**Background**

Biochemistry laboratories often have only a few drops of a sample and must measure it in the fluorimeters and photometers they already own. They need an ultra-micro fluorescence cuvette with a stopper: a reusable cell that fits a standard holder. We expect to sell 3,000 a year.

**Goals**

- Measure a sample of 80 µl or less, with its surface at least 1.5 mm above the lit zone.
- Optical path of 3 mm, within 1%, to suit existing methods.
- Pass light from 220 to 1,100 nm, straight through and out to a detector at 90 degrees.
- Clear area of at least 7 mm² for the exciting beam and 10 mm² towards the detector.
- Keep light that misses the sample away from the detector.
- Open and close by hand with no more than 50 N.
- Stay shut when closed at 20 °C over ethanol and warmed to 60 °C.

**Constraints**

- Holder: sprung square pocket, 12.65 to 13 mm wide and 30 mm deep. The beam's centre is 15 mm above its floor, and the lid is 52 mm above it.
- Beam at the cell: 4 mm wide, 6 mm high, with rays up to 8 degrees off its axis in air.
- Filled and emptied with 200 µl pipette tips, at least 50 mm long, which widen evenly from 1 mm across at the end to 7 mm at 35 mm up.
- Used from 4 to 60 °C with water and ethanol. Washed with mild detergent and wiped with 70% ethanol.
- Works cost of no more than €120, stopper included.
- We make laboratory optics and glassware. We can flame-work, coat, cement, grind, drill, saw, polish and heat-treat glass, and we buy from moulders, turners, rubber makers, sheet-metal shops and printers.

# The design

## What 80 µl and a 15 mm beam ask for

The outside belongs to the holder and the inside to the sample. A 12.5 mm square body enters the smallest pocket with 0.15 mm to spare. At 45 mm high, it stands 15 mm out of the pocket for the fingers.

The beam covers heights from 12 to 18 mm and is 4 mm wide, more than a tiny chamber can use. Whatever misses the sample must be absorbed.

The stopper has the main mechanical load. Closing it squeezes about 1 ml of air by some 0.3 bar. At 60 °C the air reaches 0.94 × 1.3 × 333/293 = 1.39 bar, and ethanol vapour adds 0.47 bar. That is about 0.9 bar above the outside. On a 9 mm bore it pushes with 0.09 × 63.6 = 6 N.

## Keeping light out of the walls

| Layout | Result |
|---|---|
| Moulded clear plastic | Cheap, but common clear plastics absorb much of the light near 220 nm |
| Thick clear quartz, painted outside | Clear walls carry light round the sample; the paint is wiped with ethanol for years |
| One black block with panes let into it | Needs small rebates with inside corners, which are hard to lap flat |
| Black and clear quartz blocks, fused | More pieces, but the window layer has only flat faces. Chosen |

Black quartz absorbs through its whole depth, so there is no coat to wear. Clear synthetic silica passes the ultraviolet and glows less than natural quartz. Both are quartz glass and expand alike, so they can be fused. Glue is out: it may glow under ultraviolet light and ethanol attacks many kinds.

The cost aim limits the synthetic silica to three windows, about 150 mm³ of a 5,500 mm³ cell.

## A chamber that keeps its surface out of the beam

The path fixes one side of the chamber at 3 mm. A 5 mm cross width would admit more light, but 3 × 5 × 4.2 = 63 µl would lie between the windows. The last 17 µl of an 80 µl sample would stand only 1.1 mm above them. A 3 × 3 mm chamber holds 38 µl at window height.

The square runs on for 0.8 mm above the windows, which makes 45 µl. A funnel then opens at 20 degrees to the axis. With a 70 µl fill, the remaining 25 µl stands in a mean section of 11.8 mm², or 2.1 mm, so the level is 2.9 mm above the windows. The cone runs out in the square's walls, with no ledge to catch a tip and no ceiling to trap a bubble.

The beam windows are 2.2 mm wide and 4.2 mm high, centred at 15 mm. An 8 degree ray leans about 6 degrees in water and drifts 0.32 mm over the path. The chamber's side walls stand 0.4 mm back from the window edges, so the ray misses them. The emission window is 3 × 4.2 mm.

## Setting 3 mm without measuring inside a slot

The inner faces of a ground slot are hard to lap flat. Instead, each beam window is fused between two corner blocks and the inner face of this wall is lapped as one. Two spacers hold the walls apart: the emission window and a black blind block opposite. They are lapped together on one plate to 3.00 mm, within 0.005 mm, so the path rests on an outside dimension.

## A mouth for a pipette and a plug

The chamber floor is 32.1 mm below the rim, within reach of a 50 mm tip. With its end 1 mm above the floor, the tip is 6.3 mm across at the rim. A 9 mm bore leaves 1.3 mm round it for air. It also leaves 1.75 mm of glass at the middle of each side.

| Closure | Result |
|---|---|
| Solid PTFE plug, 1:10 taper | A 50 N push wedges outward with about 50/(0.05 + 0.1) = 330 N, and each plug must be turned |
| Screw cap | Needs a ground thread in a thin, brittle wall |
| Hollow ribbed LDPE plug | Squeeze is set by its diameter and not by the user's push. Chosen |

The plug is 8 mm across with a wall of about 0.6 mm. Three round ribs are drawn 9.15, 9.18 and 9.15 mm across from the top. The largest squeeze is 0.18 mm on a 7.4 mm mean wall diameter: 2.4% strain, or about 5 MPa at 200 MPa stiffness. Bending adds to this, and LDPE yields near 10 MPa.

The upper two ribs form in split mould jaws and are expected to come out 0.05 mm smaller. The lowest, the main seal, forms in an unsplit cavity and has no seam across it. At a friction of 0.3 the estimated drag is 20 + 6 + 6 = 32 N, and 35 N to break away.

The mouth opens to 10 mm through a 20 degree lead-in, blended into the seat with a 3 mm radius so that no edge scrapes the ribs. The flange stops the plug with all three ribs in the straight seat.

## Pieces and how they are made

| Piece | Count | Material | Process | What it asks of the shape |
|---|---|---|---|---|
| Base, 12.9 mm high | 1 | Black quartz glass | Sawn, top lapped | Plain prism |
| Corner block, 5.15 × 4.75 × 4.2 mm | 4 | Black quartz glass | Sawn, lapped | No inside corners |
| Blind block, 4.75 × 3 × 4.2 mm | 1 | Black quartz glass | Sawn, lapped | Same width as emission window |
| Beam window, 2.2 × 4.75 × 4.2 mm | 2 | Clear quartz glass | Sawn, lapped | Flat, parallel faces |
| Emission window, 4.75 × 3 × 4.2 mm | 1 | Clear quartz glass | Sawn, lapped | Same width as blind block |
| Upper body, 27.9 mm high | 1 | Black quartz glass | Sawn, drilled, bore ground; square throat cut ultrasonically with a square tool, a process to be bought in or set up before release | Bore only narrows downward; the throat has sharp inside corners, which a round drill or wheel can't cut |
| Stopper | 1 | LDPE | Injection moulded | Even wall, draft, ribs clear of the gate |

The cost aim also decides two processes. The window layer is fused as long strips and sliced, so one furnace run yields many layers. The stopper is moulded: a tool at, say, €12,000 spread over five years adds €0.80 to each. Quartz stock is bought in; no finished catalogue part is used.

## Fuse first, finish the outside last

1. Fuse each beam window between two corner blocks, then lap and polish the wall's inner face. Polish the emission window's inner end too, since neither can be reached later.
2. Join both walls to the spacers, fuse, slice, and lap each layer's top and underside.
3. Stack base, layer and upper body, with a 3 mm gauge bar through throat and chamber to line up the last two. Withdraw the bar, fuse near 1,100 °C and anneal.
4. Grind the outside about the chamber, set the beam height from the base, bevel the edges 0.4 mm against chipping, and polish.
5. Test path and tightness, then press in the stopper.

## Check against the brief

| Target | Verdict |
|---|---|
| Holder and beam height | Met: 12.5 mm square, window centres at 15 mm |
| Under a 52 mm lid | Met: 46.5 mm closed |
| 80 µl, surface 1.5 mm clear | Met: 70 µl stands 2.9 mm above the windows, about 2 mm at the middle of a deep meniscus; rays leaning upward take 0.3 mm of that, which leaves 1.7 mm |
| Path 3 mm within 1% | To be tested on each cell; the spacers are held within 0.005 mm |
| 220 to 1,100 nm | Met by UV-grade silica, which passes about 180 to 2,000 nm, with its faces polished inside and out |
| Clear areas, 7 and 10 mm² | Met: 9.2 and 12.6 mm² |
| Stray light | To be tested |
| Pipette access | Met: floor 32.1 mm below the rim |
| Hand force, 50 N | To be tested: 35 N estimated, plus up to 2 N from trapped air on closing |
| Shut at 60 °C over ethanol | To be tested: 6 N push against about 11 N of estimated grip |
| Use at 4 °C | To be tested: the stopper shrinks about 0.03 mm, leaving 0.12 mm of squeeze on the main seal |
| Water, ethanol, mild detergent | To be tested: quartz and LDPE resist them, but detergent and ethanol can crack LDPE that is kept under strain |
| 3,000 a year | To be tested: the processes suit this number, but the square throat's is still to be set up and capacity to be planned |
| €120 works cost | Not costed; served by small windows, sliced layers and the moulded stopper |

These weak spots remain:

- The windows start level with the chamber floor, which saves sample but lets rays that lean downward graze the black floor. If their scatter fails the stray-light test, a 0.4 mm deep square pocket in the base, cut like the throat, would keep them off the floor for 3.6 µl more sample.
- The stopper is translucent, so the instrument's lid must be shut.
- Its flange stays inside the body's outline, so fingers hold only a 1.5 mm fluted edge. Twisting first helps: 35 × 4.5/6 = 26 N at the edge. Whether fingers can pull 35 N there is open; if not, the flange must be thicker, with 5.5 mm of room under the lid.
- There is no vent. Long hot runs relax LDPE, and a stopper whose grip falls below the 6 N push comes out in use. How long it holds at 60 °C must be measured before release; if too short, it needs more squeeze or a clip. A slack stopper is replaced. It cannot be autoclaved.

design.py (build123d, millimetres) builds the pieces and their assembly, and ends with product, the parts list, where each made piece names the folder of its shop programs. Its other words: bodies: what moves as one, the first standing still; joins: how the copies of a body hold; joints: a tree, each at 0 in the pose drawn; holds_by: the pair that keeps a setting, or hand, or load; stops: copies that meet at the end of a range; order: each copy with the way it comes from, and how far; show: about six seconds of the product at work; comes_out: pulls right out; yearly: how many are made in a year; spec: the ratings, loads, sizes and flows of such a product; turn: leaves its place by turning.

FILE: design.py
"""Ultra-micro fluorescence cuvette, 3 x 3 mm path: fused black and clear quartz, with a ribbed polyethylene stopper."""
from math import isclose, radians, sin, tan

from build123d import *


# Outside: fits the standard cuvette holder, beam 15 above its floor
SIDE = 12.5
HEIGHT = 45
BEAM_Z = 15
BEVEL = 0.4

# Window layer: two flat walls, each a beam window between corner blocks, on two spacers as wide as the path
PATH = 3
WINDOW_H = 4.2
APERTURE = 2.2  # narrower than the chamber, so the beam clears its side walls
WALL = (SIDE - PATH) / 2  # windows fill the wall's whole depth
CORNER_W = (SIDE - APERTURE) / 2
BASE_H = BEAM_Z - WINDOW_H / 2
UPPER_Z = BEAM_Z + WINDOW_H / 2
UPPER_H = HEIGHT - UPPER_Z

# Mouth, seat and funnel
MOUTH_D = 10
SEAT_D = 9  # ground and polished; runs on down as the well for a 200 ul pipette tip
LEAD_ANGLE = 20  # to the axis
LEAD_R = 3  # blends the lead-in into the seat, so no edge scrapes the ribs
LEAD_IN = (MOUTH_D - SEAT_D) / 2 / tan(radians(LEAD_ANGLE))
CHAMBER_H = 5  # 45 ul; the square runs on above the windows
THROAT_H = CHAMBER_H - WINDOW_H
FUNNEL_ANGLE = 20  # to the axis; the cone runs out in the square's walls and leaves no ledge
FUNNEL_TOP = THROAT_H + (SEAT_D - PATH) / 2 / tan(radians(FUNNEL_ANGLE))
BORE = [(PATH / 2, THROAT_H), (SEAT_D / 2, FUNNEL_TOP), (SEAT_D / 2, UPPER_H - LEAD_IN), (MOUTH_D / 2, UPPER_H)]

# Stopper
FLANGE_D = 12
FLANGE_H = 1.5
FLUTES = 40
FLUTE_R = 0.3
FLUTE_DEPTH = 0.2
PLUG_D = 8
PLUG_L = 7.2
NOSE_R = 0.5
# The lowest rib is the main seal; the middle one is fuller, since its neighbours spring the wall in under it
RIB_SQUEEZES = [0.15, 0.18, 0.15]  # over the seat's diameter, top to bottom
RIB_R = 0.5  # each rib is a round bead that springs the hollow wall inward
RIB_FLANK = 30  # to the radius
RIB_FIRST = 2.5  # below the flange
RIB_PITCH = 1.5
RIBS = [(RIB_FIRST + i * RIB_PITCH, squeeze) for i, squeeze in enumerate(RIB_SQUEEZES)]
ROOT_R = 0.2
NECK_R = 0.4  # under the flange
PLUG_WALL = 0.6  # wall and floor
RECESS_D = PLUG_D - 2 * PLUG_WALL
RECESS_CHAMFER = 0.6
EDGE_R = 0.2
DRAFT = 0.5
LIFT = 10

ON_FLOOR = (Align.CENTER, Align.CENTER, Align.MIN)


def make_base():
    """Solid black block; its top is the chamber floor."""
    with BuildPart() as base:
        Box(SIDE, SIDE, BASE_H, align=ON_FLOOR)
        chamfer(base.edges().filter_by(Axis.Z) + base.edges().group_by(Axis.Z)[0], BEVEL)
    return base.part


def make_corner_block():
    """Black mask beside a beam window, bevelled on its outer edge."""
    with BuildPart() as block:
        Box(CORNER_W, WALL, WINDOW_H)
        chamfer(block.edges().filter_by(Axis.Z).sort_by(Axis((0, 0, 0), (1, 1, 0)))[-1], BEVEL)
    return block.part


def make_beam_window():
    """Clear block; the beam runs along y."""
    with BuildPart() as window:
        Box(APERTURE, WALL, WINDOW_H)
    return window.part


def make_side_block():
    """Spacer between the two walls: clear as the emission window, black as the blind block."""
    with BuildPart() as block:
        Box(WALL, PATH, WINDOW_H)
    return block.part


def make_upper_body():
    """Black block with the mouth, stopper seat and funnel, which ends in the chamber's own square."""
    with BuildPart() as body:
        Box(SIDE, SIDE, UPPER_H, align=ON_FLOOR)
        chamfer(body.edges().filter_by(Axis.Z) + body.edges().group_by(Axis.Z)[-1], BEVEL)
        Box(PATH, PATH, UPPER_H, align=ON_FLOOR, mode=Mode.SUBTRACT)
        with BuildSketch(Plane.XZ) as bore:
            Polygon((0, THROAT_H), *BORE, (0, UPPER_H), align=None)
            fillet(bore.vertices().sort_by_distance(BORE[2])[0], LEAD_R)
        revolve(axis=Axis.Z, mode=Mode.SUBTRACT)
    return body.part


def make_stopper():
    """Hollow plug with sealing ribs and a serrated flange; z = 0 is the flange's underside."""
    slope = tan(radians(DRAFT))
    floor_z = PLUG_WALL - PLUG_L
    with BuildPart() as stopper:
        # plug, ribs and flange
        with BuildSketch(Plane.XZ) as section:
            Polygon((0, -PLUG_L), (PLUG_D / 2, -PLUG_L), (PLUG_D / 2, 0), (FLANGE_D / 2, 0),
                    (FLANGE_D / 2 - FLANGE_H * slope, FLANGE_H), (0, FLANGE_H), align=None)
            fillet(section.vertices().group_by(Axis.Y)[0].sort_by(Axis.X)[-1], NOSE_R)
            fillet(section.vertices().group_by(Axis.Y)[-1].sort_by(Axis.X)[-1], EDGE_R)
            for depth, squeeze in RIBS:
                apex = (SEAT_D + squeeze) / 2 - RIB_R + RIB_R / sin(radians(RIB_FLANK))
                foot = (apex - PLUG_D / 2) * tan(radians(RIB_FLANK))
                Polygon((PLUG_D / 2, -depth - foot), (apex, -depth), (PLUG_D / 2, foot - depth), align=None)
                fillet(section.vertices().sort_by_distance((apex, -depth))[0], RIB_R)
            nose, *roots, neck = section.vertices().filter_by(lambda v: isclose(v.X, PLUG_D / 2)).sort_by(Axis.Y)
            fillet(roots, ROOT_R)
            fillet(section.vertices().sort_by_distance(neck)[0], NECK_R)
        revolve(axis=Axis.Z)
        # recess, which lets the wall spring
        with BuildSketch(Plane.XZ) as recess:
            Polygon((0, floor_z), (RECESS_D / 2 + floor_z * slope, floor_z), (RECESS_D / 2, FLANGE_H - RECESS_CHAMFER),
                    (RECESS_D / 2 + RECESS_CHAMFER, FLANGE_H), (0, FLANGE_H), align=None)
            fillet(recess.vertices().group_by(Axis.Y)[0].sort_by(Axis.X)[-1], NOSE_R)
        revolve(axis=Axis.Z, mode=Mode.SUBTRACT)
        # serration
        with PolarLocations(FLANGE_D / 2 - FLUTE_DEPTH + FLUTE_R, FLUTES, start_angle=180 / FLUTES):
            Cone(FLUTE_R, FLUTE_R + FLANGE_H * slope, FLANGE_H, align=ON_FLOOR, mode=Mode.SUBTRACT)
    return stopper.part


if __name__ == "__main__":
    corner, window, side = make_corner_block(), make_beam_window(), make_side_block()
    layer = Pos(0, 0, BEAM_Z)
    wall_middle = (PATH + WALL) / 2
    corner_place = Pos((APERTURE + CORNER_W) / 2, wall_middle, 0)
    assembly = Compound(children=[
        Pos(0, 0, 0) * make_base(),  # Base-1
        layer * corner_place * corner,  # Corner block-1
        layer * Rot(180, 0, 0) * corner_place * corner,  # Corner block-2
        layer * Rot(0, 180, 0) * corner_place * corner,  # Corner block-3
        layer * Rot(0, 0, 180) * corner_place * corner,  # Corner block-4
        layer * Pos(0, wall_middle, 0) * window,  # Beam window-1
        layer * Rot(0, 0, 180) * Pos(0, wall_middle, 0) * window,  # Beam window-2
        layer * Rot(0, 0, 180) * Pos(wall_middle, 0, 0) * side,  # Emission window-1
        layer * Pos(wall_middle, 0, 0) * side,  # Blind block-1
        Pos(0, 0, UPPER_Z) * make_upper_body(),  # Upper body-1
        Pos(0, 0, HEIGHT + LIFT) * make_stopper(),  # Stopper-1
    ])

# The window layer in order round the chamber; each block is fused to the next, to the base and to the upper body
BACK_WALL = ["Corner block-1", "Beam window-1", "Corner block-3"]
FRONT_WALL = ["Corner block-4", "Beam window-2", "Corner block-2"]
RING = ["Blind block-1", *BACK_WALL, "Emission window-1", *FRONT_WALL]
BLACK = {"material": "quartz glass", "finish": "opaque black"}  # sintered black quartz, black throughout with no coat
CLEAR = {"material": "quartz glass", "finish": "clear"}  # UV-grade synthetic fused silica
SEAL = ["Stopper-1", "Upper body-1"]
ON_BODY = [0, -SIDE / 2, HEIGHT - 10]  # fingers stay clear of the windows
ON_FLANGE = [0, -FLANGE_D / 2, HEIGHT + LIFT + FLANGE_H / 2]

# Stopper force (N) against its travel: each rib is squeezed in the lead-in, then adds its drag in the seat
# The trapped air adds up to 2 N on closing and takes as much off on opening; the curves leave it out
FRICTION = 0.3  # LDPE on quartz
JAW_LOSSES = [0.05, 0.05, 0]  # the two ribs between the mould's jaws come out this much under their diameter
RIB_RATES = [210, 150, 440]  # radial N that each rib adds a mm of squeeze; the first one in springs most of the wall
WEDGE = 1.1  # on a rib's drag while it climbs the lead-in
BREAKAWAY = 1.1  # on the drag, from rest
RAMP = 0.5  # travel over which a rib is squeezed
CLOSING, OPENING, drag = [[0, 0]], [[0, 0]], 0
for (depth, squeeze), loss, rate in zip(reversed(RIBS), reversed(JAW_LOSSES), reversed(RIB_RATES)):
    at, gain = round(depth - LEAD_IN - LIFT - RAMP / 2, 1), FRICTION * rate * (squeeze - loss)
    before = [at + RAMP, round(drag)]
    CLOSING += [before, [at, round(drag + WEDGE * gain)], [at - RAMP / 2, round(drag + gain)]]
    OPENING = [[at, round(drag + gain)], before] + OPENING
    drag += gain
CLOSING += [[0.1 - LIFT, round(drag)], [-LIFT, round(BREAKAWAY * drag)]]
OPENING = [[-LIFT, round(BREAKAWAY * drag)], [0.1 - LIFT, round(drag)]] + OPENING

product = {
    "name": "Ultra-micro quartz fluorescence cuvette, 3 x 3 mm path, with stopper",
    "yearly": 3000,
    "pieces": {
        "Base": {"folder": "base", **BLACK},
        "Corner block": {"folder": "corner_block", **BLACK},
        "Blind block": {"folder": "blind_block", **BLACK},
        "Emission window": {"folder": "emission_window", **CLEAR},
        "Beam window": {"folder": "beam_window", **CLEAR},
        "Upper body": {"folder": "upper_body", **BLACK},
        "Stopper": {"folder": "stopper", "material": "LDPE", "finish": "#ececea plastic"},  # natural, translucent
    },
    "bodies": {"cell": ["Base-1", *RING, "Upper body-1"], "stopper": ["Stopper-1"]},
    "joins": [[block, other, "weld"] for i, block in enumerate(RING) for other in ("Base-1", RING[i - 1], "Upper body-1")],
    # the ribs hold the stopper over its last 4 mm; above that it is free in the hand, and it turns without end
    "joints": [{"name": "stopper", "type": "turn-slide", "on": "cell", "moves": "stopper", "at": [0, 0, HEIGHT], "axis": [0, 0, 1],
                "range": {"slide": [-LIFT, 0], "turn": [-180, 180]}, "comes_out": True, "holds_by": SEAL}],
    "stops": [{"joint": "stopper.slide", "at": -LIFT, "between": SEAL}],
    # each wall is fused and its inner face lapped as one, so the spacers alone set the path between the beam windows;
    # the layer is lapped on top and underside before it is stacked, and the cell's outside is finished last, as one block
    "order": [{"group": "back wall", "steps": [{"put": BACK_WALL[:1]},
                                               *[{"put": [block], "from": [-1, 0, 0], "travel": 10} for block in BACK_WALL[1:]]]},
              {"group": "front wall", "steps": [{"put": FRONT_WALL[:1]},
                                                *[{"put": [block], "from": [1, 0, 0], "travel": 10} for block in FRONT_WALL[1:]]]},
              {"group": "window layer", "steps": [{"put": ["@back wall"]},
                                                  {"put": ["Emission window-1", "Blind block-1"], "from": [0, -1, 0], "travel": 10},
                                                  {"put": ["@front wall"], "from": [0, -1, 0], "travel": 10}]},
              {"put": ["Base-1"]},
              {"put": ["@window layer"], "from": [0, 0, 1], "travel": 10},
              {"put": ["Upper body-1"], "from": [0, 0, 1], "travel": 10},
              {"put": ["Stopper-1"], "from": [0, 0, 1], "travel": 10}],
    "show": [{"move": {"stopper.slide": CLOSING[1][0]}, "seconds": 1},
             {"move": {"stopper.slide": -LIFT}, "seconds": 1.5},
             {"move": {"stopper.turn": 60}, "seconds": 1.5},
             {"move": {"stopper.slide": 0, "stopper.turn": 0}, "seconds": 2}],
    "spec": {
        "size": [SIDE, SIDE, HEIGHT + LIFT + FLANGE_H],
        "grams": 12,
        "mates": [["Base-1", "cuvette"]],  # the standard's outside only
        "wetted": ["Base-1", *RING, "Upper body-1", "Stopper-1"],
        "meets": ["water", "ethanol"],
        "range_c": [4, 60],
        "loads": [{"in": "Upper body-1", "bar": 3}],  # the fused cell's rating, not the stopper's
        # the mouth is the only way in and out; the pressure is that over ethanol shut in at 20 C and warmed to 60: 6 N on the stopper
        "flows": [{"of": "water", "bar": 0.9, "in": [0, 0, HEIGHT + 2], "out": [0, 0, BEAM_Z],
                   "open": {"stopper.slide": 0}, "shut": {"stopper.slide": -LIFT}, "bore": 2.5}],
        "acts": [
            {"act": "lift", "mate": "bench", "from": 0, "to": 50, "grip": "Upper body-1", "at": ON_BODY,
             "by": ["weight"], "curve": [[0, 0], [1, 0.12], [50, 0.12]], "source": "worked"},
            {"act": "push cap open", "joint": "stopper.slide", "from": -LIFT, "to": 0, "grip": "Stopper-1", "at": ON_FLANGE,
             "hold": "Upper body-1", "by": [SEAL], "curve": OPENING, "source": "worked"},
            {"act": "lower a pipette tip to fill or empty", "mate": "tip 200", "from": 0, "to": 31, "at": [0, 0, HEIGHT],
             "hold": "Upper body-1", "by": ["tip brushing the funnel"], "curve": [[0, 0], [24, 0], [28, 0.2], [31, 0.2]], "source": "estimated"},
            {"act": "push cap close", "joint": "stopper.slide", "from": 0, "to": -LIFT, "grip": "Stopper-1", "at": ON_FLANGE,
             "hold": "Upper body-1", "by": [SEAL], "curve": CLOSING, "source": "worked"},
            {"act": "load into the holder", "mate": "cuvette holder", "from": 0, "to": 30, "grip": "Upper body-1", "at": ON_BODY,
             "by": ["the holder's spring"], "curve": [[0, 0], [5, 0], [7, 2.5], [9, 1.5], [29.8, 1.5], [30, 3]], "source": "estimated"},
            {"act": "unload from the holder", "mate": "cuvette holder", "from": 30, "to": 0, "grip": "Upper body-1", "at": ON_BODY,
             "by": ["the holder's spring"], "curve": [[30, 0], [29.8, 2], [29, 1.7], [7, 1.7], [5, 0.12], [0, 0.12]], "source": "estimated"},
        ],
    },
}
